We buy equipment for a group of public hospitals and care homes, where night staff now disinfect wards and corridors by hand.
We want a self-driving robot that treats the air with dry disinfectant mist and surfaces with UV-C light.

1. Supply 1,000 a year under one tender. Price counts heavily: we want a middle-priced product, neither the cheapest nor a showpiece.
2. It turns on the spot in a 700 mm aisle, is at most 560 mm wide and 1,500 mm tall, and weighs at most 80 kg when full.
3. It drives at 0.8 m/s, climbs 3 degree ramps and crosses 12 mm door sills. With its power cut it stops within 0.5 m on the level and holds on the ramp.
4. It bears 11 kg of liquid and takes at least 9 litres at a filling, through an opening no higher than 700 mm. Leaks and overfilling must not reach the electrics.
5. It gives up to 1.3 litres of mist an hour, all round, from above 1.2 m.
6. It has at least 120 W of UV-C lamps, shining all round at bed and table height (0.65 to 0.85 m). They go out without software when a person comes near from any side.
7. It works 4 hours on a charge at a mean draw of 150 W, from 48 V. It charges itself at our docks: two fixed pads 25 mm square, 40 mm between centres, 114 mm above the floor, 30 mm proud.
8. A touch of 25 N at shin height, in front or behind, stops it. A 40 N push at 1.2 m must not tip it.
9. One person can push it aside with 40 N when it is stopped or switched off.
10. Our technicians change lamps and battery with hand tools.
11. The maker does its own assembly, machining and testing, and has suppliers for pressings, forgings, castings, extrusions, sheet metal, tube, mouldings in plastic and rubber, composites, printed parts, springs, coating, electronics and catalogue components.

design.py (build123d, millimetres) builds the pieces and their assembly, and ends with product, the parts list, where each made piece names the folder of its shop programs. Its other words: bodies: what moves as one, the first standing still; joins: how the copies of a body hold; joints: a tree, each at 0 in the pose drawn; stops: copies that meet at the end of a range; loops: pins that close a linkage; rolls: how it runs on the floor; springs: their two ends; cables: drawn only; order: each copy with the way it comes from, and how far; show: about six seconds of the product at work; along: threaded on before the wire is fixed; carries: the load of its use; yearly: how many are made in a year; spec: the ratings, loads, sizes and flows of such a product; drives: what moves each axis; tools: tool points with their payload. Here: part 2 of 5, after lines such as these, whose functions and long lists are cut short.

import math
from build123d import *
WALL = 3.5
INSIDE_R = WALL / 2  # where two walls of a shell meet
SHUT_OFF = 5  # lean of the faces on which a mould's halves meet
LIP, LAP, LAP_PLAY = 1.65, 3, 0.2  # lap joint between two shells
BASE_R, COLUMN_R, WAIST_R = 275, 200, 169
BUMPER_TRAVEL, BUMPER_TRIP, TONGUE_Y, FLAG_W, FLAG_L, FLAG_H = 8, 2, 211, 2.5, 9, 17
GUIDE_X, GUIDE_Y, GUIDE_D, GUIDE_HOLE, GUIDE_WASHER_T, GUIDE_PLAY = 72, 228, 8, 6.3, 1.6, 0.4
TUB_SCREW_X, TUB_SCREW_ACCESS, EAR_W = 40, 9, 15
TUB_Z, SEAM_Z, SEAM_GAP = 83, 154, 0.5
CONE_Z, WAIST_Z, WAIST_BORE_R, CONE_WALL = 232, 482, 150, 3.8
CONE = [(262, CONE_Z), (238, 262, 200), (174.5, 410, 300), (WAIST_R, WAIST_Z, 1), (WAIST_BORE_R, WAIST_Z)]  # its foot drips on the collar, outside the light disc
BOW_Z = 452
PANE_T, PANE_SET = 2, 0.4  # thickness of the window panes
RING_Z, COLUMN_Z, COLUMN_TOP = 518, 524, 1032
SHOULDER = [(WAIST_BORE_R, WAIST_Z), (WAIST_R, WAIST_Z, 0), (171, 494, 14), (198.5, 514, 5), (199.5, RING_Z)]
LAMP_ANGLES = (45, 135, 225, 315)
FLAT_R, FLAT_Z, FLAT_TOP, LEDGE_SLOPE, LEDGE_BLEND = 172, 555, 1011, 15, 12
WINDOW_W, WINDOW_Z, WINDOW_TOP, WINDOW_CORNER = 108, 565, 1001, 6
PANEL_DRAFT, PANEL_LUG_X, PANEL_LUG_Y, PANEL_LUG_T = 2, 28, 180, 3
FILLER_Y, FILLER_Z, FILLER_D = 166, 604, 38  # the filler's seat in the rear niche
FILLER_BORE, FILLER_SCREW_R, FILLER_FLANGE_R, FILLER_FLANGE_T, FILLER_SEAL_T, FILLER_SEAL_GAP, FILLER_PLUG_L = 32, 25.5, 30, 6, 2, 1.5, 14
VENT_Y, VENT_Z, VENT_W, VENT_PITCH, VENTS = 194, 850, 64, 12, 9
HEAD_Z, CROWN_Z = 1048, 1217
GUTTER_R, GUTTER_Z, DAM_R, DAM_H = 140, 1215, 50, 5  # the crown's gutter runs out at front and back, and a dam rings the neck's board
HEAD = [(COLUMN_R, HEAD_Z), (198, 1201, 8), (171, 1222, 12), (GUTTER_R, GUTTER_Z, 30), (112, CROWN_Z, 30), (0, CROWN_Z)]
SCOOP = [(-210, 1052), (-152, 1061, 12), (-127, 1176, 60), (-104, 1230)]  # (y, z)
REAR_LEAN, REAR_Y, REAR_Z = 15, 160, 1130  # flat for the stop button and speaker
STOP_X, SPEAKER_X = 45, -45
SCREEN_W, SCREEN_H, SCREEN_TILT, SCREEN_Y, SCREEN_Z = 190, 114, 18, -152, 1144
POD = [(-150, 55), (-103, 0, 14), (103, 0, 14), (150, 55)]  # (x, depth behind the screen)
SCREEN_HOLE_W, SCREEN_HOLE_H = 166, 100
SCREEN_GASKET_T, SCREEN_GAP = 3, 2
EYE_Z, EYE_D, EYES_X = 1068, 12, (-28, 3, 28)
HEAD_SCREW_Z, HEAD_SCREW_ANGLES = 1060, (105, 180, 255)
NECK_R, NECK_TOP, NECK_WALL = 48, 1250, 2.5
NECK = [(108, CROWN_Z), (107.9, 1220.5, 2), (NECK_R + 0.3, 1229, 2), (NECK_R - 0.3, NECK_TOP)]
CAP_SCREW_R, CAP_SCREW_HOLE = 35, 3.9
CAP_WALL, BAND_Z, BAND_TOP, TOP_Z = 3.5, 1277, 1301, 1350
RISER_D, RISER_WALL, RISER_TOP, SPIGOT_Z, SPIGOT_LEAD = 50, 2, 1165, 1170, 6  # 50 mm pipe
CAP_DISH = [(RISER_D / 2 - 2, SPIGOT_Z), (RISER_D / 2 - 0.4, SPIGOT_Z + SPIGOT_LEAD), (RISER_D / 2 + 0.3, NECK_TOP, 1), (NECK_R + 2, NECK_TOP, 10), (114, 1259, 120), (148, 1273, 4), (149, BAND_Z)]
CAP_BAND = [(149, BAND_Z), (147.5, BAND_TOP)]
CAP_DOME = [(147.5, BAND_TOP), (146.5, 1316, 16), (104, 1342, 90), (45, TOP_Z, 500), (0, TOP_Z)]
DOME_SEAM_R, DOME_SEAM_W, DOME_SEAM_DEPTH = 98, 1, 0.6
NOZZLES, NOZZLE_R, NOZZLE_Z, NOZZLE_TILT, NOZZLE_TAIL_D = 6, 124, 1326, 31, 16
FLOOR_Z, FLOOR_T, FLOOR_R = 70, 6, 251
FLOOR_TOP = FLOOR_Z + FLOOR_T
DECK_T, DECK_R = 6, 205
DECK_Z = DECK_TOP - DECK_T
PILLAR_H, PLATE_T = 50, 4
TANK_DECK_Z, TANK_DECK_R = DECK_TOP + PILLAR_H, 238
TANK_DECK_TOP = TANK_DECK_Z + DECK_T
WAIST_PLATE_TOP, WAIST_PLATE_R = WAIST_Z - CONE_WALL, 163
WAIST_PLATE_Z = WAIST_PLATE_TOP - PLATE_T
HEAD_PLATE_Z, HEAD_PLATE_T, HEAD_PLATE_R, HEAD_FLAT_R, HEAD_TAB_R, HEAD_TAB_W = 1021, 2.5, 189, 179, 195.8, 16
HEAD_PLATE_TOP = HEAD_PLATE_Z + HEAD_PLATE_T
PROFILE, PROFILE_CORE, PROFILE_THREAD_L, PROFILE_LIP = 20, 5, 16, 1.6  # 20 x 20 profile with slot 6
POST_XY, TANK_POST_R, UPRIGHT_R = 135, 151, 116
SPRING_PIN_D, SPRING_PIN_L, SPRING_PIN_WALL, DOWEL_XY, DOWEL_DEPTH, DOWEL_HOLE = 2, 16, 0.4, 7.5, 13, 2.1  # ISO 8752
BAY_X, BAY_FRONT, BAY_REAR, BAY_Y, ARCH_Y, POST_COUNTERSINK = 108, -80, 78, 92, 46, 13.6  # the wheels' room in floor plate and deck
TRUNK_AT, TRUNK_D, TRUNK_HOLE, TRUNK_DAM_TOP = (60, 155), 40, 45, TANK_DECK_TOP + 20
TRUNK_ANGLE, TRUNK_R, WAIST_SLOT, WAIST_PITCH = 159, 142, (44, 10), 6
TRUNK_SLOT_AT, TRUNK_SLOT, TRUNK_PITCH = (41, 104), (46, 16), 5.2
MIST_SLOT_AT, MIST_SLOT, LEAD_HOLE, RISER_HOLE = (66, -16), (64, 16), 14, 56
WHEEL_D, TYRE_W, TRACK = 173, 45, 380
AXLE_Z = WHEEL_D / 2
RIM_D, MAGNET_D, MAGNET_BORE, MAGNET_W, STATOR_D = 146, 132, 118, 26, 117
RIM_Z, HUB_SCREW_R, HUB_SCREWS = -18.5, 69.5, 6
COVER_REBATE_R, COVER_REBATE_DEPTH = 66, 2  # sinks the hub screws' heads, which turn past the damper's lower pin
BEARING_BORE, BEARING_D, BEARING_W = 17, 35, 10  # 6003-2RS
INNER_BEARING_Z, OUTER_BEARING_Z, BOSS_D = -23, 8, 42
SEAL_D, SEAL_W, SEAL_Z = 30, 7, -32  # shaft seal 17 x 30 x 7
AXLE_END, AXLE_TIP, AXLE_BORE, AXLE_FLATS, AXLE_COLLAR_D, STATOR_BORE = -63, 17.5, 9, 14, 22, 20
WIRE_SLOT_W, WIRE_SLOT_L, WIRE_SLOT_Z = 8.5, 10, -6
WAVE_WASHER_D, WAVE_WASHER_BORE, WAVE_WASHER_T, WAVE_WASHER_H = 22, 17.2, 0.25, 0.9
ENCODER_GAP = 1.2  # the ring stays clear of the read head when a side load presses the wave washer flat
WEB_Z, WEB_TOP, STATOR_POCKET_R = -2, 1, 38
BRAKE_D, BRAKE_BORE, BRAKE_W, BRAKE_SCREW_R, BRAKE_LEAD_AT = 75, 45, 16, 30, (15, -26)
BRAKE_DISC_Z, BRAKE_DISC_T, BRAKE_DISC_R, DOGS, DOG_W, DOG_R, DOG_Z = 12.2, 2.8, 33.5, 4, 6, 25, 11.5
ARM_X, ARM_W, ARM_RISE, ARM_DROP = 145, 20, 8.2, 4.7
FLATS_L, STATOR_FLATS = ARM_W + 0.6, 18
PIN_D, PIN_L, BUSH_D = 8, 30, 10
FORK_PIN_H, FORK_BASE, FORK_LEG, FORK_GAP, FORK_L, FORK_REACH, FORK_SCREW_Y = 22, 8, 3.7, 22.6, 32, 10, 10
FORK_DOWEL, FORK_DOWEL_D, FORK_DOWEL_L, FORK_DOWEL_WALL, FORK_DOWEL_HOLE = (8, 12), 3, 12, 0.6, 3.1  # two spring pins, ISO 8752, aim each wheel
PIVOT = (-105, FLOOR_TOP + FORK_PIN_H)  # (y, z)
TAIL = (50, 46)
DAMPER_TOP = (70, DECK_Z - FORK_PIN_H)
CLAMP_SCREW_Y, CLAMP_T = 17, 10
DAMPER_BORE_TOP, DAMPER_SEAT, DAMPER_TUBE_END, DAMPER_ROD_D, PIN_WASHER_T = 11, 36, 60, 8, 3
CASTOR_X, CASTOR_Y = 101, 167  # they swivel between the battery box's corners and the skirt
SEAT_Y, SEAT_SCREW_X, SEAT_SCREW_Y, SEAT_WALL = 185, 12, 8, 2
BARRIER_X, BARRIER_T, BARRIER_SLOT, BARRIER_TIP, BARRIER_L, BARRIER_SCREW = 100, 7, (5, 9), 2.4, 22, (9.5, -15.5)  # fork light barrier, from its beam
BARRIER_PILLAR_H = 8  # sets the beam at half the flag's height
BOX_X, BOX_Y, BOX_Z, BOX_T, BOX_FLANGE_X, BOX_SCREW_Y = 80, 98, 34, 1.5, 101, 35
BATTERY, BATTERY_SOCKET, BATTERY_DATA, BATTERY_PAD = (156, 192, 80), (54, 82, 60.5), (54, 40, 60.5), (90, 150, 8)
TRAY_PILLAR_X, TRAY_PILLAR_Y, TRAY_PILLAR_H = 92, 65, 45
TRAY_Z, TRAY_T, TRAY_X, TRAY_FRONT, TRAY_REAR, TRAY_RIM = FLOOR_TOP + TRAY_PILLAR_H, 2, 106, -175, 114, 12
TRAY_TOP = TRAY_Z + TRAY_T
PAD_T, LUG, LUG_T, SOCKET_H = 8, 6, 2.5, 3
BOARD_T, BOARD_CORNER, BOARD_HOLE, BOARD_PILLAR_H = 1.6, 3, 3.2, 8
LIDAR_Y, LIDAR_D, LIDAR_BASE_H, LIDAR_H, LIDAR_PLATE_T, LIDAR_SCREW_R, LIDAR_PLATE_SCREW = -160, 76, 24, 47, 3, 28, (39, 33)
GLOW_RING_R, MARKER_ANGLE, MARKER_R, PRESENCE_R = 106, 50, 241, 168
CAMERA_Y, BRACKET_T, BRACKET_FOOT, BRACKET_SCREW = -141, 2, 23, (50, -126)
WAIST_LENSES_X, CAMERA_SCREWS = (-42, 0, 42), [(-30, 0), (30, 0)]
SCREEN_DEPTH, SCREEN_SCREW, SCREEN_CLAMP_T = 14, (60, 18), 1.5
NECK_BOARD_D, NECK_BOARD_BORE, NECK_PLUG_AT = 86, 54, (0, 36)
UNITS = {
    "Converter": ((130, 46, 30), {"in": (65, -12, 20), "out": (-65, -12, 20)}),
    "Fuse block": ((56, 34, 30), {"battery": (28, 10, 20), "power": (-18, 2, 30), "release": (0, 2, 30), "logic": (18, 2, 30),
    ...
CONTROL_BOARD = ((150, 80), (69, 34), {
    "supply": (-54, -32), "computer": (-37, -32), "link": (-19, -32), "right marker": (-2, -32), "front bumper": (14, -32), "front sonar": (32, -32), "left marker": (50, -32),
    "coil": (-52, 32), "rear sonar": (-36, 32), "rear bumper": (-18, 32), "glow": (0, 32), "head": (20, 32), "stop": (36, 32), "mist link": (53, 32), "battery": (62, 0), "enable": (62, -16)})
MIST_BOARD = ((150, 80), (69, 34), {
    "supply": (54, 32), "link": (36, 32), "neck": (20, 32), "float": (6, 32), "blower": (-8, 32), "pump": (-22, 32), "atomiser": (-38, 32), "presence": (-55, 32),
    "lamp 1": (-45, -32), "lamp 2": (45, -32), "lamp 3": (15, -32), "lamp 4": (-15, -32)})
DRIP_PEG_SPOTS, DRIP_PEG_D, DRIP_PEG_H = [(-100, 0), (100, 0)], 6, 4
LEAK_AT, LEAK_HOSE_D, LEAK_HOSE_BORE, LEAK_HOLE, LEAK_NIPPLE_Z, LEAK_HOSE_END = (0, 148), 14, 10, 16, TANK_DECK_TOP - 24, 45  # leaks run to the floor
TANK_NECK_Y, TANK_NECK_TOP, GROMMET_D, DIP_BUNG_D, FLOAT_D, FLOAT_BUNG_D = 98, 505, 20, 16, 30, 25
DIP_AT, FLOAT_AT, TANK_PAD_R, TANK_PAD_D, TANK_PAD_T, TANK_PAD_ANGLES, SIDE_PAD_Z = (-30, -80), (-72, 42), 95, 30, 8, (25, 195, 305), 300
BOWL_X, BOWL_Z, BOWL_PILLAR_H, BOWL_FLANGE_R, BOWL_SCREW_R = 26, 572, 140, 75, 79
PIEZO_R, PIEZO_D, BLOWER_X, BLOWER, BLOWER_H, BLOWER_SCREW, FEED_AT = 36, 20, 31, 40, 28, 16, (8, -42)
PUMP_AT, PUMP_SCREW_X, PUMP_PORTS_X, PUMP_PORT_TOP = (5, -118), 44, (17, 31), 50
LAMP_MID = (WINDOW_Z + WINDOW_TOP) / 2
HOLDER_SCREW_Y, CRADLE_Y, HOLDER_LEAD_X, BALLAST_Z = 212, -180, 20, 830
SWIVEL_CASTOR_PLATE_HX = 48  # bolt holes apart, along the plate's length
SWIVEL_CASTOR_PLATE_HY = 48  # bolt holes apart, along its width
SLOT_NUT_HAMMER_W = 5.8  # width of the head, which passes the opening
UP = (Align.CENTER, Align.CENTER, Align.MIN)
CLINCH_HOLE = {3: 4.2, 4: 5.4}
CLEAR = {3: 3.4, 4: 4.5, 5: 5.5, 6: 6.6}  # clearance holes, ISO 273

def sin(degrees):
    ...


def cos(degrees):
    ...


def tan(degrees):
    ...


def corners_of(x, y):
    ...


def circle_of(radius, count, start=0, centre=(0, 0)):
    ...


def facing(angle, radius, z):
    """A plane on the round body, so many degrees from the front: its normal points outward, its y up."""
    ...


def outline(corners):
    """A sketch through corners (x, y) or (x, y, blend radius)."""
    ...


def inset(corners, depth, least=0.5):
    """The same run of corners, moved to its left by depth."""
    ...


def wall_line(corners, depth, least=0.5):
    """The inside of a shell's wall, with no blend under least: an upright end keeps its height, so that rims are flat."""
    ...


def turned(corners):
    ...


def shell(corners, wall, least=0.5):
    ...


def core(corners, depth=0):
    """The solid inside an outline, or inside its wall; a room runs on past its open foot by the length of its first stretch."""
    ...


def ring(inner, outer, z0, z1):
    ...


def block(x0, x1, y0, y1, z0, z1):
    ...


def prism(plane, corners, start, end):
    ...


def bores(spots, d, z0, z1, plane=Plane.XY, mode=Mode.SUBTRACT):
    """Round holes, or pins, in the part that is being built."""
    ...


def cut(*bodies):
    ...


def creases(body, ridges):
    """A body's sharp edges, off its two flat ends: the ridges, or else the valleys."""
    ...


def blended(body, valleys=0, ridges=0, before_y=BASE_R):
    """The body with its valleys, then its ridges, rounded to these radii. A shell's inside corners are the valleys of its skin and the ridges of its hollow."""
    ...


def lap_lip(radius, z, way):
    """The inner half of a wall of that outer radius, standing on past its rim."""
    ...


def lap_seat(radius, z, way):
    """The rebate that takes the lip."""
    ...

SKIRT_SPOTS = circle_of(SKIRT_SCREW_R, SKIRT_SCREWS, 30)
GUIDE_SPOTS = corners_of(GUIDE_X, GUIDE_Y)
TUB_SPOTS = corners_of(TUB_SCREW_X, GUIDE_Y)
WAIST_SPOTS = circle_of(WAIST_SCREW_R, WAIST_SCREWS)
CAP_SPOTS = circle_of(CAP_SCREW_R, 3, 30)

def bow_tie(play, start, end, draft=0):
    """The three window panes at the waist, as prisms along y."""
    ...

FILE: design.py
def make_waist_window():
    with BuildPart() as carrier:  # glued behind the cone's wall
        add(shell(wall_line(CONE, CONE_WALL + 0.15), PANE_T))
        add(prism(facing(0, 0, BOW_Z), [(x, z, 8) for x, z in corners_of(72, 21)], 120, 190), mode=Mode.INTERSECT)
    with BuildPart() as hollow:
        add(core(CONE, PANE_SET + PANE_T))
        add(bow_tie(PANE_T, 150, 176, 1), mode=Mode.INTERSECT)
    with BuildPart() as window:
        add(shell(wall_line(CONE, PANE_SET), CONE_WALL))
        add(bow_tie(0.05, 150, 176, 0.7), mode=Mode.INTERSECT)
        add(carrier.part)
        cut(hollow.part)
    return window.part


def make_shoulder():
    with BuildPart() as shoulder:
        add(shell(SHOULDER, WALL, INSIDE_R))
        bores(WAIST_SPOTS, CLEAR[4], WAIST_Z, WAIST_Z + WALL)
    return shoulder.part


def make_lower_ring():
    groove_in, groove_out, floor = COLUMN_R - WALL - LAP_PLAY, COLUMN_R - LIP, COLUMN_Z - LAP
    with BuildPart() as trim:
        revolve(Plane.XZ * outline([(COLUMN_R - 0.1, RING_Z), (COLUMN_R - 0.2, COLUMN_Z), (groove_out, COLUMN_Z), (groove_out, floor), (groove_in, floor), (groove_in, COLUMN_Z),
                                    (groove_in - 2, COLUMN_Z), (groove_in - 2.2, RING_Z - 1), (groove_in - 0.8, RING_Z - 1), (groove_in - 0.5, RING_Z)]), Axis.Z)
    return trim.part


def make_upper_ring():
    with BuildPart() as trim:
        revolve(Plane.XZ * outline([(COLUMN_R + 0.2, COLUMN_TOP), (COLUMN_R, HEAD_Z), (COLUMN_R - WALL + LIP, HEAD_Z), (COLUMN_R - WALL + LIP, HEAD_Z + LAP),
                                    (COLUMN_R - WALL, HEAD_Z + LAP), (COLUMN_R - WALL + 0.2, COLUMN_TOP)]), Axis.Z)
        cut(lap_seat(COLUMN_R, COLUMN_TOP, 1))
    return trim.part


def half_round(radius, z0, z1, draft=PANEL_DRAFT):
    """The front half of a cylinder, whose sides run out with draft and stop short of the other half."""
    with BuildPart() as half:
        with BuildSketch(Plane.XY.offset(z0)):
            with BuildLine():
                arc = CenterArc((0, 0), radius, 180 + draft, 180 - 2 * draft)
                edge = radius / cos(draft) - SEAM_GAP * tan(draft)
                Polyline(arc @ 1, (edge, -SEAM_GAP), (-edge, -SEAM_GAP), arc @ 0)
            make_face()
        extrude(amount=z1 - z0)
    return half.part


def lamp_flat(angle, depth):
    """What is cut away for one flat of the column, with a sloping ledge at each end."""
    r, rise = FLAT_R - depth, 40 * tan(LEDGE_SLOPE)
    z0, z1 = FLAT_Z - depth, FLAT_TOP + depth
    return prism(facing(angle - 90, 0, 0), [(r, z0, LEDGE_BLEND + depth), (r + 40, z0 - rise), (r + 40, z1 + rise), (r, z1, LEDGE_BLEND + depth)], -140, 140)


def filler_niche(depth):
    """The pocket for the filler, drawn in the front half; the rear panel is that half turned round."""
    line = inset([(-210, FILLER_Z + FILLER_Y - 210), (-128, FILLER_Z + FILLER_Y - 128, 8), (-210, FILLER_Z + 140)], -depth)
    with BuildPart() as niche:
        add(prism(Plane.YZ, line, -60, 60))
        add(prism(Plane.XY, [(-42 - depth, -220), (42 + depth, -220), (36 + depth, -110), (-36 - depth, -110)], COLUMN_Z, 800), mode=Mode.INTERSECT)
        fillet([edge for edge in creases(niche.part, ridges=True) if edge.center().Y > -COLUMN_R], INSIDE_R + depth)
    return niche.part


def vent_recess(depth):
    """The flat field of the air inlet."""
    with BuildPart() as recess:
        with BuildSketch(facing(0, VENT_Y - depth, VENT_Z)):
            RectangleRounded(VENT_W + 12 + 2 * depth, VENTS * VENT_PITCH + 8 + 2 * depth, 6 + depth)
        extrude(amount=14, taper=-10)
    return recess.part


def panel_body(depth, rear, z0=COLUMN_Z, z1=COLUMN_TOP, draft=PANEL_DRAFT):
    with BuildPart() as body:
        add(half_round(COLUMN_R - depth, z0, z1, draft))
        cut(lamp_flat(45, depth), lamp_flat(-45, depth))
        if rear:
            cut(filler_niche(depth), vent_recess(depth))
    return body.part


PANEL_LUG_SPOTS = [(side * PANEL_LUG_X, -PANEL_LUG_Y) for side in (-1, 1)]
FILLER = Plane((0, -FILLER_Y, FILLER_Z), (1, 0, 0), (0, -1, 1))
FILLER_SPOTS = circle_of(FILLER_SCREW_R, 3, 90)
FILLER_HOLES = [((0, 0), FILLER_BORE + 2), *((spot, CLEAR[3]) for spot in FILLER_SPOTS)]


def panel_hollow(rear, beyond):
    """The room behind a panel, on past its ends, where its sides lean more than the panel's, with a wedge in each window from the edge that looks back to the edge that looks forward."""
    half = WINDOW_W / 2
    with BuildPart() as hollow:
        add(panel_body(WALL - 0.1, rear, COLUMN_Z - beyond, COLUMN_TOP + beyond, SHUT_OFF))
        for side in (-1, 1):
            window = facing(side * 45, FLAT_R, WINDOW_Z)
            edges = [(-half, 0), (WINDOW_CORNER - half, 0), (half - WINDOW_CORNER, -WALL), (half, -WALL), (half, -WALL - 1), (-half, -WALL - 1)]
            add(prism(Plane.XY, [tuple(window.from_local_coords((side * x, 0, z)))[:2] for x, z in edges], WINDOW_Z, WINDOW_TOP))
    return hollow.part


def make_panel(rear, drilled=True):
    lug_z = HEAD_PLATE_Z + HEAD_PLATE_T
    with BuildPart() as panel:
        add(blended(panel_body(0, rear), valleys=INSIDE_R))
        for z0, z1 in ((COLUMN_Z - LAP, COLUMN_Z), (COLUMN_TOP, COLUMN_TOP + LAP)):  # lips
            add(half_round(COLUMN_R - WALL + LIP, z0, z1))
        cut(blended(panel_body(WALL, rear, COLUMN_Z - 2 * LAP, COLUMN_TOP + 2 * LAP), ridges=INSIDE_R, before_y=-WALL))
        for angle in (-45, 45):
            with BuildSketch(facing(angle, FLAT_R + 0.1, LAMP_MID)):
                RectangleRounded(WINDOW_W, WINDOW_TOP - WINDOW_Z, WINDOW_CORNER)
            extrude(amount=-WALL - 1, mode=Mode.SUBTRACT)
        for x, _ in PANEL_LUG_SPOTS:  # lugs that lie on the head plate
            with BuildSketch(Plane.XZ.offset(PANEL_LUG_Y - 8)):
                with Locations((x, lug_z + PANEL_LUG_T / 2)):
                    Rectangle(16, PANEL_LUG_T - 0.4)
            with BuildSketch(Plane.XZ.offset(COLUMN_R - 4)):
                with Locations((x, lug_z + PANEL_LUG_T / 2)):
                    Rectangle(17, PANEL_LUG_T + 0.1)
            loft()
        if drilled:  # across the mould's pull
            bores(PANEL_LUG_SPOTS, CLEAR[4], lug_z - 1, lug_z + PANEL_LUG_T + 1)
        if rear:  # air inlet and filler
            with BuildSketch(facing(0, VENT_Y, VENT_Z)):
                with GridLocations(0, VENT_PITCH, 1, VENTS):
                    SlotOverall(VENT_W, 5)
            extrude(amount=-WALL, taper=2, mode=Mode.SUBTRACT)
            for spot, d in FILLER_HOLES if drilled else ():
                bores([spot], d, -WALL - 1, 1, FILLER)
    return panel.part


def make_front_panel():
    return make_panel(rear=False)


def make_rear_panel():
    return make_panel(rear=True)


# ---------------------------------------------------------------- head, neck and cap
SCREEN = Plane((0, SCREEN_Y, SCREEN_Z), (1, 0, 0), (0, -cos(SCREEN_TILT), sin(SCREEN_TILT)))
SCREEN_SEAT = SCREEN.offset(SCREEN_GAP).location
REAR = Plane((0, REAR_Y, REAR_Z), (-1, 0, 0), (0, cos(REAR_LEAN), sin(REAR_LEAN)))
GRILLE_SPOTS = [(-SPEAKER_X, 0), *circle_of(8, 6, 0, (-SPEAKER_X, 0)), *circle_of(16, 12, 0, (-SPEAKER_X, 0))]
HEAD_HOLES = [(Plane(REAR.location * Pos(spot)), d) for spot, d in (((-STOP_X, 0), 22.3), *((spot, 3) for spot in GRILLE_SPOTS))]
HEAD_HOLES += [(facing(angle, COLUMN_R, HEAD_SCREW_Z), CLEAR[4]) for angle in HEAD_SCREW_ANGLES]
NOZZLE_PLANES = [Plane(facing(angle, NOZZLE_R, NOZZLE_Z).location * Rot(NOZZLE_TILT - 90, 0, 0)) for angle in range(0, 360, 360 // NOZZLES)]


def head_body(depth):
    along_screen = Plane(SCREEN.origin, (1, 0, 0), SCREEN.y_dir)
    with BuildPart() as scoop:
        line = inset(SCOOP, -depth)
        add(prism(Plane.YZ, [*line, (SCOOP[0][0], line[-1][1])], -210, 210))
        cut(prism(along_screen, inset(POD, depth), -130, 130))
    with BuildPart() as body:
        add(core(HEAD, depth))
        cut(scoop.part)
        cut(rear_flat(depth))
    return body.part


def rear_flat(depth):
    foot = (REAR_Y + 52 * tan(REAR_LEAN), REAR_Z - 52)
    line = inset([(210, foot[1] - 6), (*foot, 10), (REAR_Y - 110 * tan(REAR_LEAN), REAR_Z + 110)], depth)
    return prism(Plane.YZ, [*line, (220, line[-1][1])], -210, 210)


def eye_pins(d, start, end, draft=0):
    with BuildPart() as eyes:
        with BuildSketch(facing(0, start, EYE_Z)):
            with Locations(*[(x, 0) for x in EYES_X]):
                Circle(d / 2)
        extrude(amount=end - start, taper=draft)
    return eyes.part


def screen_hole(start, end):
    middle = SCREEN.offset(-WALL / 2).origin.Z
    return prism(facing(0, 0, middle), [(x, z, 3) for x, z in corners_of(SCREEN_HOLE_W / 2, SCREEN_HOLE_H / 2 * cos(SCREEN_TILT))], start, end)


def make_head(drilled=True):
    with BuildPart() as head:
        add(blended(head_body(0), valleys=INSIDE_R))  # no sharp notch round the screen's pod
        cut(blended(head_body(WALL), valleys=INSIDE_R + WALL, ridges=INSIDE_R))
        cut(lap_seat(COLUMN_R, HEAD_Z, 1))
        add(turned([(DAM_R, CROWN_Z), (DAM_R + 2, CROWN_Z), (DAM_R + 1.8, CROWN_Z + DAM_H), (DAM_R + 0.2, CROWN_Z + DAM_H)]))
        cut(screen_hole(125, 200), eye_pins(EYE_D, 160, 200))
        bores([(0, 0)], RISER_D + 3, CROWN_Z - WALL, CROWN_Z)
        bores(CAP_SPOTS, CAP_SCREW_HOLE, CROWN_Z - WALL, CROWN_Z)
        bores([NECK_PLUG_AT], 14, CROWN_Z - WALL, CROWN_Z)
        for plane, d in HEAD_HOLES if drilled else ():
            bores([(0, 0)], d, -WALL - 1.5, 1, plane)
    return head.part


def make_eye_window():
    field = corners_of(60, 100)
    with BuildPart() as carrier:  # glued behind the head's wall
        add(prism(SCREEN, field, -WALL - 0.1 - PANE_T, -WALL - 0.1))
        add(prism(facing(0, 0, EYE_Z), [(x, z, 5) for x, z in corners_of(39, 8.5)], 150, 200), mode=Mode.INTERSECT)
    with BuildPart() as hollow:
        add(eye_pins(EYE_D - 2 * PANE_T, 165, 182, 1))
        add(prism(SCREEN, field, -10, -PANE_SET - PANE_T), mode=Mode.INTERSECT)
    with BuildPart() as window:
        add(eye_pins(EYE_D, 165, 182, 1))
        add(prism(SCREEN, field, -WALL - 0.5, -PANE_SET), mode=Mode.INTERSECT)
        add(carrier.part)
        cut(hollow.part)
    return window.part


def make_neck():
    with BuildPart() as neck:
        add(shell(NECK, NECK_WALL))
    return neck.part


def make_cap_dish():
    foot, pilot = CROWN_Z + BOARD_T, NECK[-1][0] - NECK_WALL - LAP_PLAY
    with BuildPart() as dish:
        add(shell(CAP_DISH, CAP_WALL))
        add(lap_lip(CAP_BAND[0][0], BAND_Z, 1))
        add(turned([(pilot - 2.1, NECK_TOP + 0.5), (pilot - 1.9, NECK_TOP - LAP), (pilot - 0.5, NECK_TOP - LAP), (pilot, NECK_TOP), (pilot, NECK_TOP + 0.5)]))  # centres the neck
        with Locations(*[(x, y, foot) for x, y in CAP_SPOTS]):  # screw bosses, cored from above
            Cone(3.6, 4.2, NECK_TOP + 1 - foot, align=UP)
        bores(CAP_SPOTS, 2.8, foot, foot + 11)
        with Locations(*[(x, y, foot + 13) for x, y in CAP_SPOTS]):
            Cone(1.7, 2.2, NECK_TOP + 6 - foot - 13, align=UP, mode=Mode.SUBTRACT)
    return dish.part


def make_cap_band():
    with BuildPart() as band:
        add(shell(CAP_BAND, CAP_WALL))
        cut(lap_seat(CAP_BAND[0][0], BAND_Z, 1))
        add(lap_lip(CAP_BAND[1][0], BAND_TOP, 1))
    return band.part


def dome_body(depth):
    with BuildPart() as body:
        add(core(CAP_DOME, depth))
        with Locations(*[plane.offset(-depth) for plane in NOZZLE_PLANES]):  # a dimple round each nozzle
            Cone(14 + depth / 2, 26 + depth / 2, 10, align=UP, mode=Mode.SUBTRACT)
    return body.part


def make_cap_dome(drilled=True):
    with BuildPart() as seam:  # rings the crown above the nozzles
        add(ring(DOME_SEAM_R - DOME_SEAM_W / 2, DOME_SEAM_R + DOME_SEAM_W / 2, BAND_TOP, TOP_Z))
        cut(core(CAP_DOME, DOME_SEAM_DEPTH))
    with BuildPart() as dome:
        add(dome_body(0))
        cut(dome_body(CAP_WALL), seam.part, lap_seat(CAP_BAND[1][0], BAND_TOP, 1))
        for plane in NOZZLE_PLANES if drilled else ():
            bores([(0, 0)], NOZZLE_TAIL_D, -CAP_WALL - 1, 1, plane)
    return dome.part


def make_nozzle():
    tail = NOZZLE_TAIL_D / 2 - 0.05
    with BuildPart() as nozzle:
        revolve(Plane.XZ * outline([(5.6, -5), (tail - 0.4, -5), (tail, -3), (tail, 0), (12.5, 0), (12.3, 1.6, 1), (7.2, 2.4, 1), (6.2, 4.5, 0.8), (4, 4.5)]), Axis.Z)
    return nozzle.part


# ---------------------------------------------------------------- frame
POST_SPOTS = corners_of(POST_XY, POST_XY)
TANK_POST_SPOTS = circle_of(TANK_POST_R, 4, 45)
UPRIGHT_SPOTS = circle_of(UPRIGHT_R, 4, 45)
DOWEL_SPOTS = [(way * DOWEL_XY, way * DOWEL_XY) for way in (-1, 1)]
STOP_PIN_HEIGHTS = [LAMP_MID + y - (SLOT_NUT_HAMMER_W + SPRING_PIN_D) / 2 - WAIST_PLATE_TOP for y in (CRADLE_Y, HOLDER_SCREW_Y)]
CASTOR_SPOTS = corners_of(CASTOR_X, CASTOR_Y)
FORK_DOWEL_SPOTS = [(way * FORK_DOWEL[0], way * FORK_DOWEL[1]) for way in (-1, 1)]
PIVOT_DOWEL_SPOTS = [(side * ARM_X + x, PIVOT[0] + y) for side in (-1, 1) for x, y in FORK_DOWEL_SPOTS]
PIVOT_SCREW_SPOTS = [(side * ARM_X, PIVOT[0] + way * FORK_SCREW_Y) for side in (-1, 1) for way in (-1, 1)]
DAMPER_SCREW_SPOTS = [(side * ARM_X, DAMPER_TOP[0] + way * FORK_SCREW_Y) for side in (-1, 1) for way in (-1, 1)]
TRAY_SPOTS = corners_of(TRAY_PILLAR_X, TRAY_PILLAR_Y)
BOX_SPOTS = corners_of(TRAY_PILLAR_X, BOX_SCREW_Y)

LIDAR_SPOTS = circle_of(LIDAR_SCREW_R, 3, 30)
LIDAR_PLATE_SPOTS = [(x, LIDAR_Y + y) for x, y in corners_of(*LIDAR_PLATE_SCREW)]
BRACKET_SPOTS = [(side * BRACKET_SCREW[0], BRACKET_SCREW[1]) for side in (-1, 1)]
PANEL_SPOTS = corners_of(PANEL_LUG_X, PANEL_LUG_Y)
BOWL_SPOTS = circle_of(BOWL_SCREW_R, 4)
PIEZO_SPOTS = circle_of(PIEZO_R, 3, 60)
BLOWER_SPOTS = [(BLOWER_X + way * BLOWER_SCREW, way * BLOWER_SCREW) for way in (-1, 1)]
PUMP_SPOTS = [(PUMP_AT[0] + side * PUMP_SCREW_X, PUMP_AT[1] + 8) for side in (-1, 1)]
SEAT_SPOTS = [(side * SEAT_SCREW_X, SEAT_SCREW_Y) for side in (-1, 1)]

WAIST_SLOT_PLACE = Rot(0, 0, TRUNK_ANGLE) * Pos(0, -TRUNK_R)
CASTOR_PLATES = [Pos(x, y, FLOOR_Z) for x, y in CASTOR_SPOTS]
SEAT_PLACES = [Rot(0, 0, turn) * Pos(0, SEAT_Y, FLOOR_TOP) for turn in (180, 0)]
BARRIER_PLACES = [Rot(0, 0, turn) * Pos(BARRIER_X, TONGUE_Y - FLAG_L - BUMPER_TRIP, FLOOR_TOP + BARRIER_PILLAR_H) for turn in (180, 0)]
UPRIGHT_PLACES = [Rot(0, 0, angle) * Pos(0, -UPRIGHT_R, WAIST_PLATE_TOP) for angle in LAMP_ANGLES]
PRESENCE_PLACES = [Rot(0, 0, angle) * Pos(0, -PRESENCE_R, HEAD_PLATE_TOP) for angle in LAMP_ANGLES]
MARKER_PLACES = [facing(side * MARKER_ANGLE, MARKER_R, FLOOR_Z).location for side in (-1, 1)]
UNIT_PLACES = {
    "Converter": Pos(0, -130, FLOOR_TOP), "Fuse block": Pos(38, 130, FLOOR_TOP), "Contactor": Pos(-56, 130, FLOOR_TOP),
    "Servo driver": Pos(0, -29, TRAY_TOP), "Computer": Pos(0, -128, TRAY_TOP), "Atomiser driver": Pos(-119, 0, WAIST_PLATE_TOP) * Rot(0, 0, 90)}
CONTROL_BOARD_PLACE = Pos(0, 69, TRAY_TOP + BOARD_PILLAR_H)
BALLASTS = [facing(angle, UPRIGHT_R - PROFILE / 2, BALLAST_Z).location * Rot(0, 180, 0) * Rot(0, 0, 90) for angle in LAMP_ANGLES]
MIST_BOARD_PLACE = Pos(132, 0, HEAD_PLATE_TOP + BOARD_PILLAR_H) * Rot(0, 0, 90)


def spots_of(places):
    return [(place.position.X, place.position.Y) for place in places]


def lug_places(name, place=None):
    """Where the two screws of a bought box bear."""
    reach = UNITS[name][0][0] / 2 + LUG
    return [(place or UNIT_PLACES[name]) * Pos(side * reach, 0, LUG_T) for side in (-1, 1)]


def board_pillar_places(board, place):
    return [place * Pos(x, y, -BOARD_PILLAR_H) for x, y in corners_of(*board[1])]


BALLAST_LEAD_SPOTS = spots_of(place * Pos(UNITS["Ballast"][1]["supply"]) for place in BALLASTS)
CASTOR_SCREW_SPOTS = spots_of(plate * Pos(spot) for plate in CASTOR_PLATES for spot in corners_of(SWIVEL_CASTOR_PLATE_HX / 2, SWIVEL_CASTOR_PLATE_HY / 2))
SEAT_SCREW_PLACES = [place * Pos(x, y, SEAT_WALL) for place in SEAT_PLACES for x, y in SEAT_SPOTS]
BARRIER_SPOTS = [(side * BARRIER_SCREW[0], BARRIER_SCREW[1]) for side in (-1, 1)]
BARRIER_SCREW_PLACES = [place * Pos(x, y, BARRIER_T) for place in BARRIER_PLACES for x, y in BARRIER_SPOTS]
PRESENCE_SCREW_PLACES = [screw for place in PRESENCE_PLACES for screw in lug_places("Presence sensor", place)]
DOWEL_PLACES = [place * Pos(spot) for place in UPRIGHT_PLACES for spot in DOWEL_SPOTS]
WHEEL_ROOM_X = (TRACK - TYRE_W) / 2 - 4.5
FLOOR_UNIT_SCREW_PLACES = [place for name in ("Converter", "Fuse block", "Contactor") for place in lug_places(name)]
TRAY_UNIT_SCREW_PLACES = [place for name in ("Servo driver", "Computer") for place in lug_places(name)]


def holes(*groups):
    """Round holes in the sketch that is being drawn: (spots, diameter) for each size."""
    for spots, d in groups:
        with Locations(*spots):
            Circle(d / 2, mode=Mode.SUBTRACT)


def make_floor_plate(drilled=True):
    bay = [(BAY_X, BAY_FRONT, 8), (WHEEL_ROOM_X, BAY_FRONT, 4), (WHEEL_ROOM_X, -BAY_Y, 4), (BASE_R, -BAY_Y), (BASE_R, BAY_Y), (WHEEL_ROOM_X, BAY_Y, 4), (WHEEL_ROOM_X, BAY_REAR, 4), (BAY_X, BAY_REAR, 8)]
    with BuildPart() as plate:
        with BuildSketch():
            Circle(FLOOR_R)
            for side in (-1, 1):
                add(outline([(side * x, *rest) for x, *rest in bay]), mode=Mode.SUBTRACT)
            RectangleRounded(2 * BOX_X + 5, 2 * BOX_Y + 3, 3, mode=Mode.SUBTRACT)
            holes((PIVOT_SCREW_SPOTS, CLEAR[5]), (TUB_SPOTS, TUB_SCREW_ACCESS), (spots_of(MARKER_PLACES), 8), ([LEAK_AT], LEAK_HOLE), (CASTOR_SCREW_SPOTS, 6), (TRAY_SPOTS + BOX_SPOTS, 5),
                  (GUIDE_SPOTS, GUIDE_HOLE), (SKIRT_SPOTS + spots_of(FLOOR_UNIT_SCREW_PLACES), 4), (spots_of(SEAT_SCREW_PLACES + BARRIER_SCREW_PLACES), 3))
        extrude(amount=FLOOR_T)
        if drilled:
            bores(PIVOT_DOWEL_SPOTS, FORK_DOWEL_HOLE, 0, FLOOR_T)
            bores(POST_SPOTS, CLEAR[6], 0, FLOOR_T)
            with Locations(*POST_SPOTS):  # the castors' plates lie over these heads
                Cone(POST_COUNTERSINK / 2, 0, POST_COUNTERSINK / 2, align=UP, mode=Mode.SUBTRACT)
    return plate.part


def make_deck():
    with BuildPart() as deck:
        with BuildSketch():
            Circle(DECK_R)
            with Locations((-DECK_R, 0), (DECK_R, 0)):  # arches: the tyres stay clear with the bump stops squeezed flat
                RectangleRounded(2 * (DECK_R - WHEEL_ROOM_X), 2 * ARCH_Y, 8, mode=Mode.SUBTRACT)
            holes(([(0, 0)], 160), ([(0, LIDAR_Y)], LIDAR_D + 3), ([TRUNK_AT], TRUNK_HOLE), ([LEAK_AT], LEAK_HOLE), ([(0, GLOW_RING_R)], 8),
                  (POST_SPOTS, CLEAR[6]), (DAMPER_SCREW_SPOTS, CLEAR[5]), (LIDAR_PLATE_SPOTS, 4))
        extrude(amount=DECK_T)
    return deck.part


def make_tank_deck():
    with BuildPart() as deck:
        with BuildSketch():
            Circle(TANK_DECK_R)
            holes(([TRUNK_AT], TRUNK_HOLE + 1), ([LEAK_AT], LEAK_HOLE), (POST_SPOTS + TANK_POST_SPOTS + DRIP_PEG_SPOTS, CLEAR[6]))
        extrude(amount=DECK_T)
    return deck.part


def make_waist_plate(drilled=True):
    with BuildPart() as plate:
        with BuildSketch():
            Circle(WAIST_PLATE_R)
            with Locations(WAIST_SLOT_PLACE):
                SlotOverall(*WAIST_SLOT, mode=Mode.SUBTRACT)
            holes(([(0, TANK_NECK_Y)], FILLER_D + 4), ([(BOWL_X, 0), DIP_AT], 28), ([FLOAT_AT], FLOAT_D + 10), (TANK_POST_SPOTS + UPRIGHT_SPOTS, CLEAR[6]),
                  (WAIST_SPOTS + BRACKET_SPOTS + PUMP_SPOTS + spots_of(lug_places("Atomiser driver")) + [(BOWL_X + x, y) for x, y in BOWL_SPOTS], 4))
        extrude(amount=PLATE_T)
        if drilled:
            bores(spots_of(DOWEL_PLACES), DOWEL_HOLE, 0, PLATE_T)
    return plate.part


def folded(plane, corners, thickness, start, end):
    """Bent sheet: corners run along one face, and the metal lies to their left."""
    return prism(plane, corners + inset(corners, thickness)[::-1], start, end)


def make_head_plate():
    tab_top = HEAD_SCREW_Z + 8 - HEAD_PLATE_Z
    with BuildPart() as plate:
        with BuildSketch():
            Circle(HEAD_PLATE_R)
            Rectangle(2 * HEAD_FLAT_R, 2 * HEAD_FLAT_R, rotation=45, mode=Mode.INTERSECT)  # the panels' ledges pass here as they are lifted out of their groove
            with Locations(MIST_SLOT_AT):
                SlotOverall(*MIST_SLOT, rotation=90, mode=Mode.SUBTRACT)
            with Locations(TRUNK_SLOT_AT):
                SlotOverall(*TRUNK_SLOT, mode=Mode.SUBTRACT)
            holes(([(0, 0)], RISER_HOLE), ([(-115, 0)], 90), ([(-25, 122), (0, -72)], 56), (UPRIGHT_SPOTS, CLEAR[6]), (BALLAST_LEAD_SPOTS, LEAD_HOLE),
                  (PANEL_SPOTS + BRACKET_SPOTS + spots_of(PRESENCE_SCREW_PLACES), CLINCH_HOLE[4]), (spots_of(board_pillar_places(MIST_BOARD, MIST_BOARD_PLACE)), CLINCH_HOLE[3]))
        extrude(amount=HEAD_PLATE_T)
        for angle in HEAD_SCREW_ANGLES:
            add(folded(facing(angle - 90, 0, 0), [(HEAD_PLATE_R - 4, 0), (HEAD_TAB_R, 0, 2 * HEAD_PLATE_T), (HEAD_TAB_R, tab_top)], HEAD_PLATE_T, -HEAD_TAB_W / 2, HEAD_TAB_W / 2))
            bores([(0, 0)], CLINCH_HOLE[4], -HEAD_PLATE_T, 0, facing(angle, HEAD_TAB_R, HEAD_SCREW_Z - HEAD_PLATE_Z))
    return plate.part


def profile_corners():
    half = PROFILE / 2
    slot = [(3.1, half), (3.1, half - PROFILE_LIP), (5.2, half - PROFILE_LIP), (5.2, half - 3.8), (3, half - 6)]
    side = [(half - 0.8, half), *slot, *[(-x, y) for x, y in slot[::-1]], (0.8 - half, half)]
    return [(round(x * cos(turn) - y * sin(turn), 3), round(x * sin(turn) + y * cos(turn), 3)) for turn in (0, 90, 180, 270) for x, y in side]


def make_profile(length):
    with BuildPart() as post:
        extrude(outline(profile_corners()), length)
        bores([(0, 0)], PROFILE_CORE, 0, length)
        for z in (0, length - PROFILE_THREAD_L):
            bores([(0, 0)], 6, z, z + PROFILE_THREAD_L)
    return post.part


def make_base_post():
    return make_profile(DECK_Z - FLOOR_TOP)


def make_tank_post():
    return make_profile(WAIST_PLATE_Z - TANK_DECK_TOP)


def make_upright():
    """Two pins in its foot aim the lamp, and two across its slot carry the reflector's nuts at their height."""
    with BuildPart() as upright:
        add(make_profile(HEAD_PLATE_Z - WAIST_PLATE_TOP))
        bores(DOWEL_SPOTS, SPRING_PIN_D, 0, DOWEL_DEPTH)
        bores([(0, z) for z in STOP_PIN_HEIGHTS], SPRING_PIN_D, -PROFILE, PROFILE, Plane.XZ)
    return upright.part


def make_battery_box():
    """Hangs under the floor plate; the tray pillars' studs locate it."""
    rim, bend = FLOOR_Z - BOX_T - BOX_Z, 2 * BOX_T
    side = [(BOX_X, 0, bend), (BOX_X, rim, BOX_T), (BOX_FLANGE_X, rim)]
    with BuildPart() as box:
        add(folded(Plane.XZ, [(-x, *rest) for x, *rest in side[::-1]] + side, BOX_T, bend + 1 - BOX_Y, BOX_Y - bend - 1))
        add(folded(Plane.YZ, [(-BOX_Y, rim - 2), (-BOX_Y, 0, bend), (BOX_Y, 0, bend), (BOX_Y, rim - 2)], BOX_T, bend + 1 - BOX_X, BOX_X - bend - 1))
        bores(TRAY_SPOTS + BOX_SPOTS, CLEAR[5], rim, rim + BOX_T)
    return box.part


def make_board_tray():
    with BuildPart() as tray:
        add(folded(Plane.XZ, [(-TRAY_X, TRAY_RIM), (-TRAY_X, 0, 2 * TRAY_T), (TRAY_X, 0, 2 * TRAY_T), (TRAY_X, TRAY_RIM)], TRAY_T, -TRAY_REAR, -TRAY_FRONT))
        bores(TRAY_SPOTS, CLEAR[5], 0, TRAY_T)
        bores(spots_of(TRAY_UNIT_SCREW_PLACES), CLINCH_HOLE[4], 0, TRAY_T)
        bores(spots_of(board_pillar_places(CONTROL_BOARD, CONTROL_BOARD_PLACE)), CLINCH_HOLE[3], 0, TRAY_T)
    return tray.part


def make_battery_pad():
    with BuildPart() as pad:
        with BuildSketch():
            RectangleRounded(*BATTERY_PAD)
        extrude(amount=PAD_T)
    return pad.part


def make_lidar_plate():
    with BuildPart() as plate:
        with BuildSketch():
            RectangleRounded(2 * LIDAR_PLATE_SCREW[0] + 16, 2 * LIDAR_PLATE_SCREW[1] + 16, 8)
            holes((corners_of(*LIDAR_PLATE_SCREW), CLEAR[4]), (LIDAR_SPOTS, CLEAR[3]), ([(0, 0)], 20))
        extrude(amount=LIDAR_PLATE_T)
    return plate.part


def make_camera_bracket(height):
    """Stands on its foot at z = 0, with the camera on the face at CAMERA_Y."""
    half = BRACKET_SCREW[0] + 10
    with BuildPart() as bracket:
        add(folded(Plane.YZ, [(CAMERA_Y, height + 12), (CAMERA_Y, 0, 2 * BRACKET_T), (CAMERA_Y + BRACKET_FOOT, 0)], BRACKET_T, -half, half))
        bores(BRACKET_SPOTS, CLEAR[4], 0, BRACKET_T)
        bores(CAMERA_SCREWS, CLEAR[3], -BRACKET_T, 0, facing(0, -CAMERA_Y, height))
    return bracket.part


def make_waist_bracket():
    return make_camera_bracket(WAIST_PLATE_Z - BOW_Z)


def make_head_bracket():
    return make_camera_bracket(EYE_Z - HEAD_PLATE_TOP)


SCREEN_GASKET, SCREEN_GASKET_HOLE = (SCREEN_W - 2, SCREEN_H - 2, 12), (SCREEN_HOLE_W + 2, SCREEN_HOLE_H + 2, 4)


def make_screen_gasket():
    with BuildPart() as gasket:
        with BuildSketch():
            RectangleRounded(*SCREEN_GASKET)
            RectangleRounded(*SCREEN_GASKET_HOLE, mode=Mode.SUBTRACT)
        extrude(amount=SCREEN_GASKET_T)
    return gasket.part


def make_screen_clamp():
    half, foot, back = SCREEN_HOLE_W / 2 + 6, -WALL - SCREEN_GAP, -SCREEN_DEPTH - SCREEN_CLAMP_T
    with BuildPart() as clamp:
        add(folded(Plane.XZ, [(-half, foot), (-half, back, 2 * SCREEN_CLAMP_T), (half, back, 2 * SCREEN_CLAMP_T), (half, foot)], SCREEN_CLAMP_T, -27, 27))
        bores(corners_of(*SCREEN_SCREW), CLEAR[3], back, -SCREEN_DEPTH)
    return clamp.part


# ---------------------------------------------------------------- hub motor: z points outward along the axle
HUB_SPOTS = circle_of(HUB_SCREW_R, HUB_SCREWS)
FLATS_Z = ARM_X - TRACK / 2
BRAKE_SPOTS = circle_of(BRAKE_SCREW_R, 3)
JOURNAL_D, STATOR_SEAT_D = BEARING_BORE - 0.01, STATOR_BORE + 0.04  # g6: the inner rings stand still and slide on; a press fit under the stator
BEARING_SEAT_D = BEARING_D - 0.02  # N7: the outer rings turn with the wheel
COLLAR_Z = INNER_BEARING_Z + BEARING_W
WASHER_SEAT_Z = COLLAR_Z + WAVE_WASHER_H  # a wave washer takes up the stack's scatter
AXLE = [(JOURNAL_D / 2 - 1, AXLE_END), (JOURNAL_D / 2, AXLE_END + 1), (JOURNAL_D / 2, WASHER_SEAT_Z), (AXLE_COLLAR_D / 2, WASHER_SEAT_Z), (AXLE_COLLAR_D / 2, 0), (STATOR_SEAT_D / 2, 0),
        (STATOR_SEAT_D / 2, OUTER_BEARING_Z - 0.5), (STATOR_SEAT_D / 2 - 0.5, OUTER_BEARING_Z), (JOURNAL_D / 2, OUTER_BEARING_Z), (JOURNAL_D / 2, AXLE_TIP - 0.7), (JOURNAL_D / 2 - 0.7, AXLE_TIP)]
AXLE_BORE_END = WIRE_SLOT_Z + WIRE_SLOT_L / 2 - 2
HUB_WALL_Z = OUTER_BEARING_Z + BEARING_W + 0.5
HUB_OUTSIDE = [(RIM_D / 2 - 0.5, RIM_Z), (RIM_D / 2, RIM_Z + 0.5), (RIM_D / 2, TYRE_W / 2 - 1), (RIM_D / 2 - 1, TYRE_W / 2)]
HUB_BORE = [(MAGNET_D / 2 + 0.5, RIM_Z), (MAGNET_D / 2 + 0.02, RIM_Z + 0.5), (MAGNET_D / 2 + 0.02, MAGNET_W / 2), (MAGNET_D / 2 - 1.5, MAGNET_W / 2)]
HUB_WEB = [(MAGNET_D / 2 - 2, HUB_WALL_Z, 2), (BOSS_D / 2 + 0.5, HUB_WALL_Z, 2), (BOSS_D / 2, OUTER_BEARING_Z)]
HUB_SEAT = [(BEARING_D / 2 + 0.5, OUTER_BEARING_Z), (BEARING_SEAT_D / 2, OUTER_BEARING_Z + 0.5), (BEARING_SEAT_D / 2, OUTER_BEARING_Z + BEARING_W), (14, OUTER_BEARING_Z + BEARING_W)]
HUB_RELIEF = [(13.8, HUB_WALL_Z + 0.5), (0, HUB_WALL_Z + 0.5)]
COVER_Z, COVER_CHAMFER, SPIGOT_H, ENCODER_W = -TYRE_W / 2, 0.4, 3, 3.5
HUB_SCREW_Z = COVER_Z + COVER_REBATE_DEPTH
COVER_SEAL_SEAT = [(SEAL_D / 2 + 0.5, SEAL_Z), (SEAL_D / 2, SEAL_Z + 0.8), (SEAL_D / 2, SEAL_Z + SEAL_W), (13.5, SEAL_Z + SEAL_W)]
COVER_SEAT = [(BEARING_D / 2 + 0.5, COLLAR_Z), (BEARING_SEAT_D / 2, COLLAR_Z - 0.5), (BEARING_SEAT_D / 2, INNER_BEARING_Z), (13.5, INNER_BEARING_Z)]
COVER_SPIGOT = [(MAGNET_D / 2 - 0.5, RIM_Z + SPIGOT_H), (MAGNET_D / 2 - 0.02, RIM_Z + SPIGOT_H - 0.5), (MAGNET_D / 2 - 0.02, RIM_Z), (RIM_D / 2 - 0.3, RIM_Z)]
COVER_BACK = [(BOSS_D / 2 - 1, SEAL_Z), (BOSS_D / 2 - 0.5, COVER_Z, 2)]
COVER_EDGE = [(COVER_REBATE_R - COVER_CHAMFER, COVER_Z), (COVER_REBATE_R, COVER_Z + COVER_CHAMFER), (COVER_REBATE_R, HUB_SCREW_Z),
              (COVER_SPIGOT[-1][0] - COVER_CHAMFER, HUB_SCREW_Z), (COVER_SPIGOT[-1][0], HUB_SCREW_Z + COVER_CHAMFER)]
COVER_WEB = [(MAGNET_D / 2 - 3.5, RIM_Z + SPIGOT_H), (MAGNET_D / 2 - 3.8, RIM_Z, 1), (BOSS_D / 2 + 0.3, RIM_Z, 1), (BOSS_D / 2, COLLAR_Z)]


def make_axle():
    with BuildPart() as axle:
        revolve(Plane.XZ * outline([(AXLE_BORE / 2, AXLE_END + 0.6 / tan(30)), (AXLE_BORE / 2 + 0.6, AXLE_END), *AXLE, (0, AXLE_TIP), (0, AXLE_BORE_END + AXLE_BORE / 2 / tan(70)), (AXLE_BORE / 2, AXLE_BORE_END)]), Axis.Z)
        with Locations(*[(0, side * (AXLE_FLATS / 2 + 2), FLATS_Z) for side in (-1, 1)]):
            Box(AXLE_COLLAR_D, 4, FLATS_L, mode=Mode.SUBTRACT)
        with Locations(*[(0, side * (STATOR_FLATS / 2 + 2), 0) for side in (-1, 1)]):  # flats that take the stator's torque
            Box(AXLE_COLLAR_D, 4, OUTER_BEARING_Z + 1, align=UP, mode=Mode.SUBTRACT)
        with BuildSketch(Plane.XZ):  # the leads' way out to the stator
            with Locations((0, WIRE_SLOT_Z)):
                SlotOverall(WIRE_SLOT_L, WIRE_SLOT_W, rotation=90)
        extrude(amount=AXLE_COLLAR_D, both=True, mode=Mode.SUBTRACT)
    return axle.part


def brake_dogs():
    """Cast on the hub's boss; they drive the brake disc and let it float."""
    with BuildPart() as dogs:
        with BuildSketch(Plane.XY.offset(HUB_WALL_Z + 0.5)):
            with PolarLocations(DOG_R - 3, DOGS):
                RectangleRounded(6, DOG_W, 1.2)
        extrude(amount=DOG_Z - HUB_WALL_Z - 0.5, taper=2)
    return dogs.part


def make_hub():
    with BuildPart() as hub:
        revolve(Plane.XZ * outline([(0, TYRE_W / 2), *HUB_OUTSIDE[::-1], *HUB_BORE, *HUB_WEB, *HUB_SEAT, *HUB_RELIEF]), Axis.Z)
        add(brake_dogs())
        bores(HUB_SPOTS, 3, RIM_Z, RIM_Z + 8)
        bores(HUB_SPOTS, 2.5, RIM_Z, RIM_Z + 10)
    return hub.part


def make_hub_cover():
    with BuildPart() as cover:
        revolve(Plane.XZ * outline([*COVER_BACK, *COVER_EDGE, *COVER_SPIGOT[::-1], *COVER_WEB, *COVER_SEAT, *COVER_SEAL_SEAT[::-1]]), Axis.Z)
        bores(HUB_SPOTS, CLEAR[3], COVER_Z, RIM_Z)
    return cover.part


def make_tyre():
    half = TYRE_W / 2
    return turned([(RIM_D / 2, -half), (WHEEL_D / 2, -half, 8), (WHEEL_D / 2, half, 8), (RIM_D / 2, half)])


def make_magnet_ring():
    with BuildPart() as rotor:
        add(ring(MAGNET_BORE / 2, MAGNET_D / 2, -MAGNET_W / 2, MAGNET_W / 2))
        with PolarLocations(MAGNET_BORE / 2, 30):  # gaps between the 15 pole pairs
            Box(5, 1.5, MAGNET_W, mode=Mode.SUBTRACT)
    return rotor.part


def make_stator():
    bore, pocket = STATOR_BORE / 2, STATOR_POCKET_R
    with BuildPart() as stator:
        revolve(Plane.XZ * outline([(bore, 0), (12, 0), (12, WEB_Z), (pocket, WEB_Z), (pocket, -11), (STATOR_D / 2, -11), (STATOR_D / 2, 11), (pocket, 11), (pocket, WEB_TOP),
                                    (14, WEB_TOP), (14, 7.5), (bore, 7.5)]), Axis.Z)
        with Locations(*[(0, side * (STATOR_FLATS / 2 + 1.02), 0) for side in (-1, 1)]):
            Box(10, 2, 7.5, align=UP)
        with PolarLocations(49.5, 27):  # coils
            Box(13, 8, 29)
        with PolarLocations(STATOR_D / 2, 27, 180 / 27):
            Box(4, 2, 22, mode=Mode.SUBTRACT)
        add(block(-8, 8, 23, 33, -7, WEB_Z))  # phase terminals
        bores([*BRAKE_SPOTS, BRAKE_LEAD_AT], CLEAR[3], WEB_Z, WEB_TOP)
    return stator.part


def make_brake_body():
    inner, outer, clear, end = BRAKE_BORE / 2, BRAKE_D / 2, DOG_R + 1, WEB_TOP + BRAKE_W
    slot = (BRAKE_DISC_Z - 0.1, BRAKE_DISC_Z + BRAKE_DISC_T + 0.1)
    with BuildPart() as body:
        revolve(Plane.XZ * outline([(inner, WEB_TOP), (outer - 0.5, WEB_TOP), (outer, WEB_TOP + 0.5), (outer, end), (clear, end), (clear, slot[1]), (BRAKE_DISC_R + 1, slot[1]),
                                    (BRAKE_DISC_R + 1, slot[0]), (clear, slot[0]), (clear, DOG_Z - 1.5), (inner, DOG_Z - 1.5)]), Axis.Z)
        bores(BRAKE_SPOTS, 3, WEB_TOP, WEB_TOP + 6)
    return body.part


def make_brake_disc():
    with BuildPart() as disc:
        with BuildSketch(Plane.XY.offset(BRAKE_DISC_Z)):
            Circle(BRAKE_DISC_R)
            Circle(BOSS_D / 2 + 0.8, mode=Mode.SUBTRACT)
            with PolarLocations(DOG_R - 3, DOGS):
                Rectangle(6.6, DOG_W - 0.1, mode=Mode.SUBTRACT)  # 0.1 of play on each drafted flank
        extrude(amount=BRAKE_DISC_T)
    return disc.part


def make_wave_washer():
    """Three waves, at its working height."""
    wave = (WAVE_WASHER_H - WAVE_WASHER_T) / 2
    rims = [Edge.make_spline([(d / 2 * cos(a), d / 2 * sin(a), wave + wave * cos(3 * a)) for a in range(0, 360, 10)], periodic=True) for d in (WAVE_WASHER_BORE, WAVE_WASHER_D)]
    with BuildPart() as washer:
        extrude(Face.make_surface_from_curves(*rims), amount=WAVE_WASHER_T, dir=(0, 0, 1))
    return washer.part


def make_encoder_ring():
    return ring(BOSS_D / 2 + 0.25, 26, COLLAR_Z - ENCODER_W, COLLAR_Z)


def make_encoder_head():
    with BuildPart() as head:
        add(block(-7, 7, -30, -21, COLLAR_Z + ENCODER_GAP, WEB_Z))
    return head.part


def make_inner_ring():
    return turned([(BEARING_BORE / 2, 0), (11.4, 0), (11.4, 4), (11.9, 4), (11.9, 6), (11.4, 6), (11.4, BEARING_W), (BEARING_BORE / 2, BEARING_W)])


def make_outer_ring():
    return turned([(11.65, 0), (BEARING_D / 2, 0, 0.3), (BEARING_D / 2, BEARING_W, 0.3), (11.65, BEARING_W), (11.65, 6.05), (12, 6.05), (12, 3.95), (11.65, 3.95)])


def make_shaft_seal():
    outside, lip = SEAL_D / 2 + 0.1, BEARING_BORE / 2 - 0.3
    return turned([(10, 0), (outside, 0), (outside, SEAL_W), (13.5, SEAL_W), (13.5, 1.5), (11, 1.5), (11, 6), (lip, 5)])


# ---------------------------------------------------------------- suspension
ARM_AXLE = (-PIVOT[0], AXLE_Z - PIVOT[1])
ARM_TAIL = (TAIL[0] - PIVOT[0], TAIL[1] - PIVOT[1])
ARM_TOP = ARM_AXLE[1] + AXLE_FLATS / 2 - 0.2  # the cap squeezes the flats
NOTCH_W, NOTCH_FLOOR, NOTCH_R = BEARING_BORE + 0.2, ARM_AXLE[1] - AXLE_FLATS / 2, 3
ARM = [(-12, -12, 11), (22, -10, 30), (88, -31, 40), (ARM_TAIL[0] - 8, ARM_TAIL[1] - 11, 20), (ARM_TAIL[0] + 11, ARM_TAIL[1] - 11, 10), (ARM_TAIL[0] + 11, ARM_TAIL[1] + 11, 10),
       (ARM_AXLE[0] + 28, ARM_TAIL[1] + 11, 5), (ARM_AXLE[0] + 25, ARM_TOP, 2), (ARM_AXLE[0] - 32, ARM_TOP, 20), (18, 12, 40), (-12, 12, 11)]
ARM_THREAD_L = 12


def arm_notch(stock=0):
    x0, x1 = ARM_AXLE[0] - NOTCH_W / 2 + stock, ARM_AXLE[0] + NOTCH_W / 2 - stock
    return outline([(x0, NOTCH_FLOOR + stock, NOTCH_R - stock), (x1, NOTCH_FLOOR + stock, NOTCH_R - stock), (x1, 5), (x0, 5)])


def make_swing_arm():
    """Lies flat: x runs back from the pivot, y is up."""
    screws = Plane((ARM_AXLE[0], ARM_TOP, 0), (1, 0, 0), (0, 1, 0))
    with BuildPart() as arm:
        with BuildSketch():
            add(outline(ARM))
            add(arm_notch(), mode=Mode.SUBTRACT)
            holes(([(0, 0), ARM_TAIL], BUSH_D))
        extrude(amount=ARM_W / 2, both=True)
        chamfer([e for e in arm.edges().filter_by(GeomType.CIRCLE) if e.is_closed], 0.5)
        for d, depth in ((6, ARM_THREAD_L), (5, ARM_THREAD_L + 3)):
            bores([(-CLAMP_SCREW_Y, 0), (CLAMP_SCREW_Y, 0)], d, -depth, 0, screws)
    return arm.part


def make_axle_cap():
    with BuildPart() as cap:
        with BuildSketch():
            RectangleRounded(ARM_W, 2 * CLAMP_SCREW_Y + 20, 3)
            holes(([(0, -CLAMP_SCREW_Y), (0, CLAMP_SCREW_Y)], 7.5))
        extrude(amount=CLAMP_T)
    return cap.part

def fork_corners():
    inner, outer, floor = FORK_GAP / 2, FORK_GAP / 2 + FORK_LEG, FORK_BASE - FORK_PIN_H
    half = [(outer - 0.5, -FORK_PIN_H), (outer, 0.5 - FORK_PIN_H), (outer, FORK_REACH - 0.5), (outer - 0.5, FORK_REACH), (inner + 1, FORK_REACH), (inner, FORK_REACH - 1), (inner, floor + 0.8), (inner - 0.8, floor)]
    return half + [(-x, z) for x, z in half[::-1]]


def make_fork():
    with BuildPart() as fork:
        extrude(Plane.XZ * outline(fork_corners()), FORK_L / 2, both=True)
        bores([(0, 0)], PIN_D, -PIN_L, PIN_L, Plane.YZ)
        bores([(0, -FORK_SCREW_Y), (0, FORK_SCREW_Y)], 5, -FORK_PIN_H, FORK_BASE - FORK_PIN_H)
        bores([(0, 0)], 6, -FORK_PIN_H, FORK_BASE - FORK_PIN_H)
        bores(FORK_DOWEL_SPOTS, FORK_DOWEL_D, -FORK_PIN_H, FORK_BASE - FORK_PIN_H)
    return fork.part


def make_bush():
    return turned([(PIN_D / 2 + 0.02, -9), (BUSH_D / 2 - 0.3, -9), (BUSH_D / 2 + 0.02, -8.2), (BUSH_D / 2 + 0.02, 0), (7.5, 0), (7.5, 1), (PIN_D / 2 + 0.02, 1)])


def make_shoulder_screw():
    with BuildPart() as screw:
        revolve(Plane.XZ * outline([(0, -11), (2.4, -11), (3, -10.4), (3, -2.6), (2.3, -2.6), (2.3, 0), (3.7, 0), (PIN_D / 2 - 0.015, 0.3), (PIN_D / 2 - 0.015, PIN_L), (6.5, PIN_L), (6.5, PIN_L + 5), (6, PIN_L + 5.5), (0, PIN_L + 5.5)]), Axis.Z)
        with BuildSketch(Plane.XY.offset(PIN_L + 5.5)):
            RegularPolygon(2, 6, major_radius=False)
        extrude(amount=-3.3, mode=Mode.SUBTRACT)
    return screw.part


def damper_length(swing):
    y, z = ARM_TAIL
    return math.dist((PIVOT[0] + y * cos(swing) - z * sin(swing), PIVOT[1] + y * sin(swing) + z * cos(swing)), DAMPER_TOP)


DAMPER_L = damper_length(0)
DAMPER_LEAN = math.degrees(math.atan2(DAMPER_TOP[0] - TAIL[0], DAMPER_TOP[1] - TAIL[1]))
BUMP, DROOP = DAMPER_L - damper_length(ARM_RISE), damper_length(-ARM_DROP) - DAMPER_L
ROD_END = DAMPER_L - FORK_PIN_H
RIDE_SPRING_L = ROD_END - DAMPER_SEAT
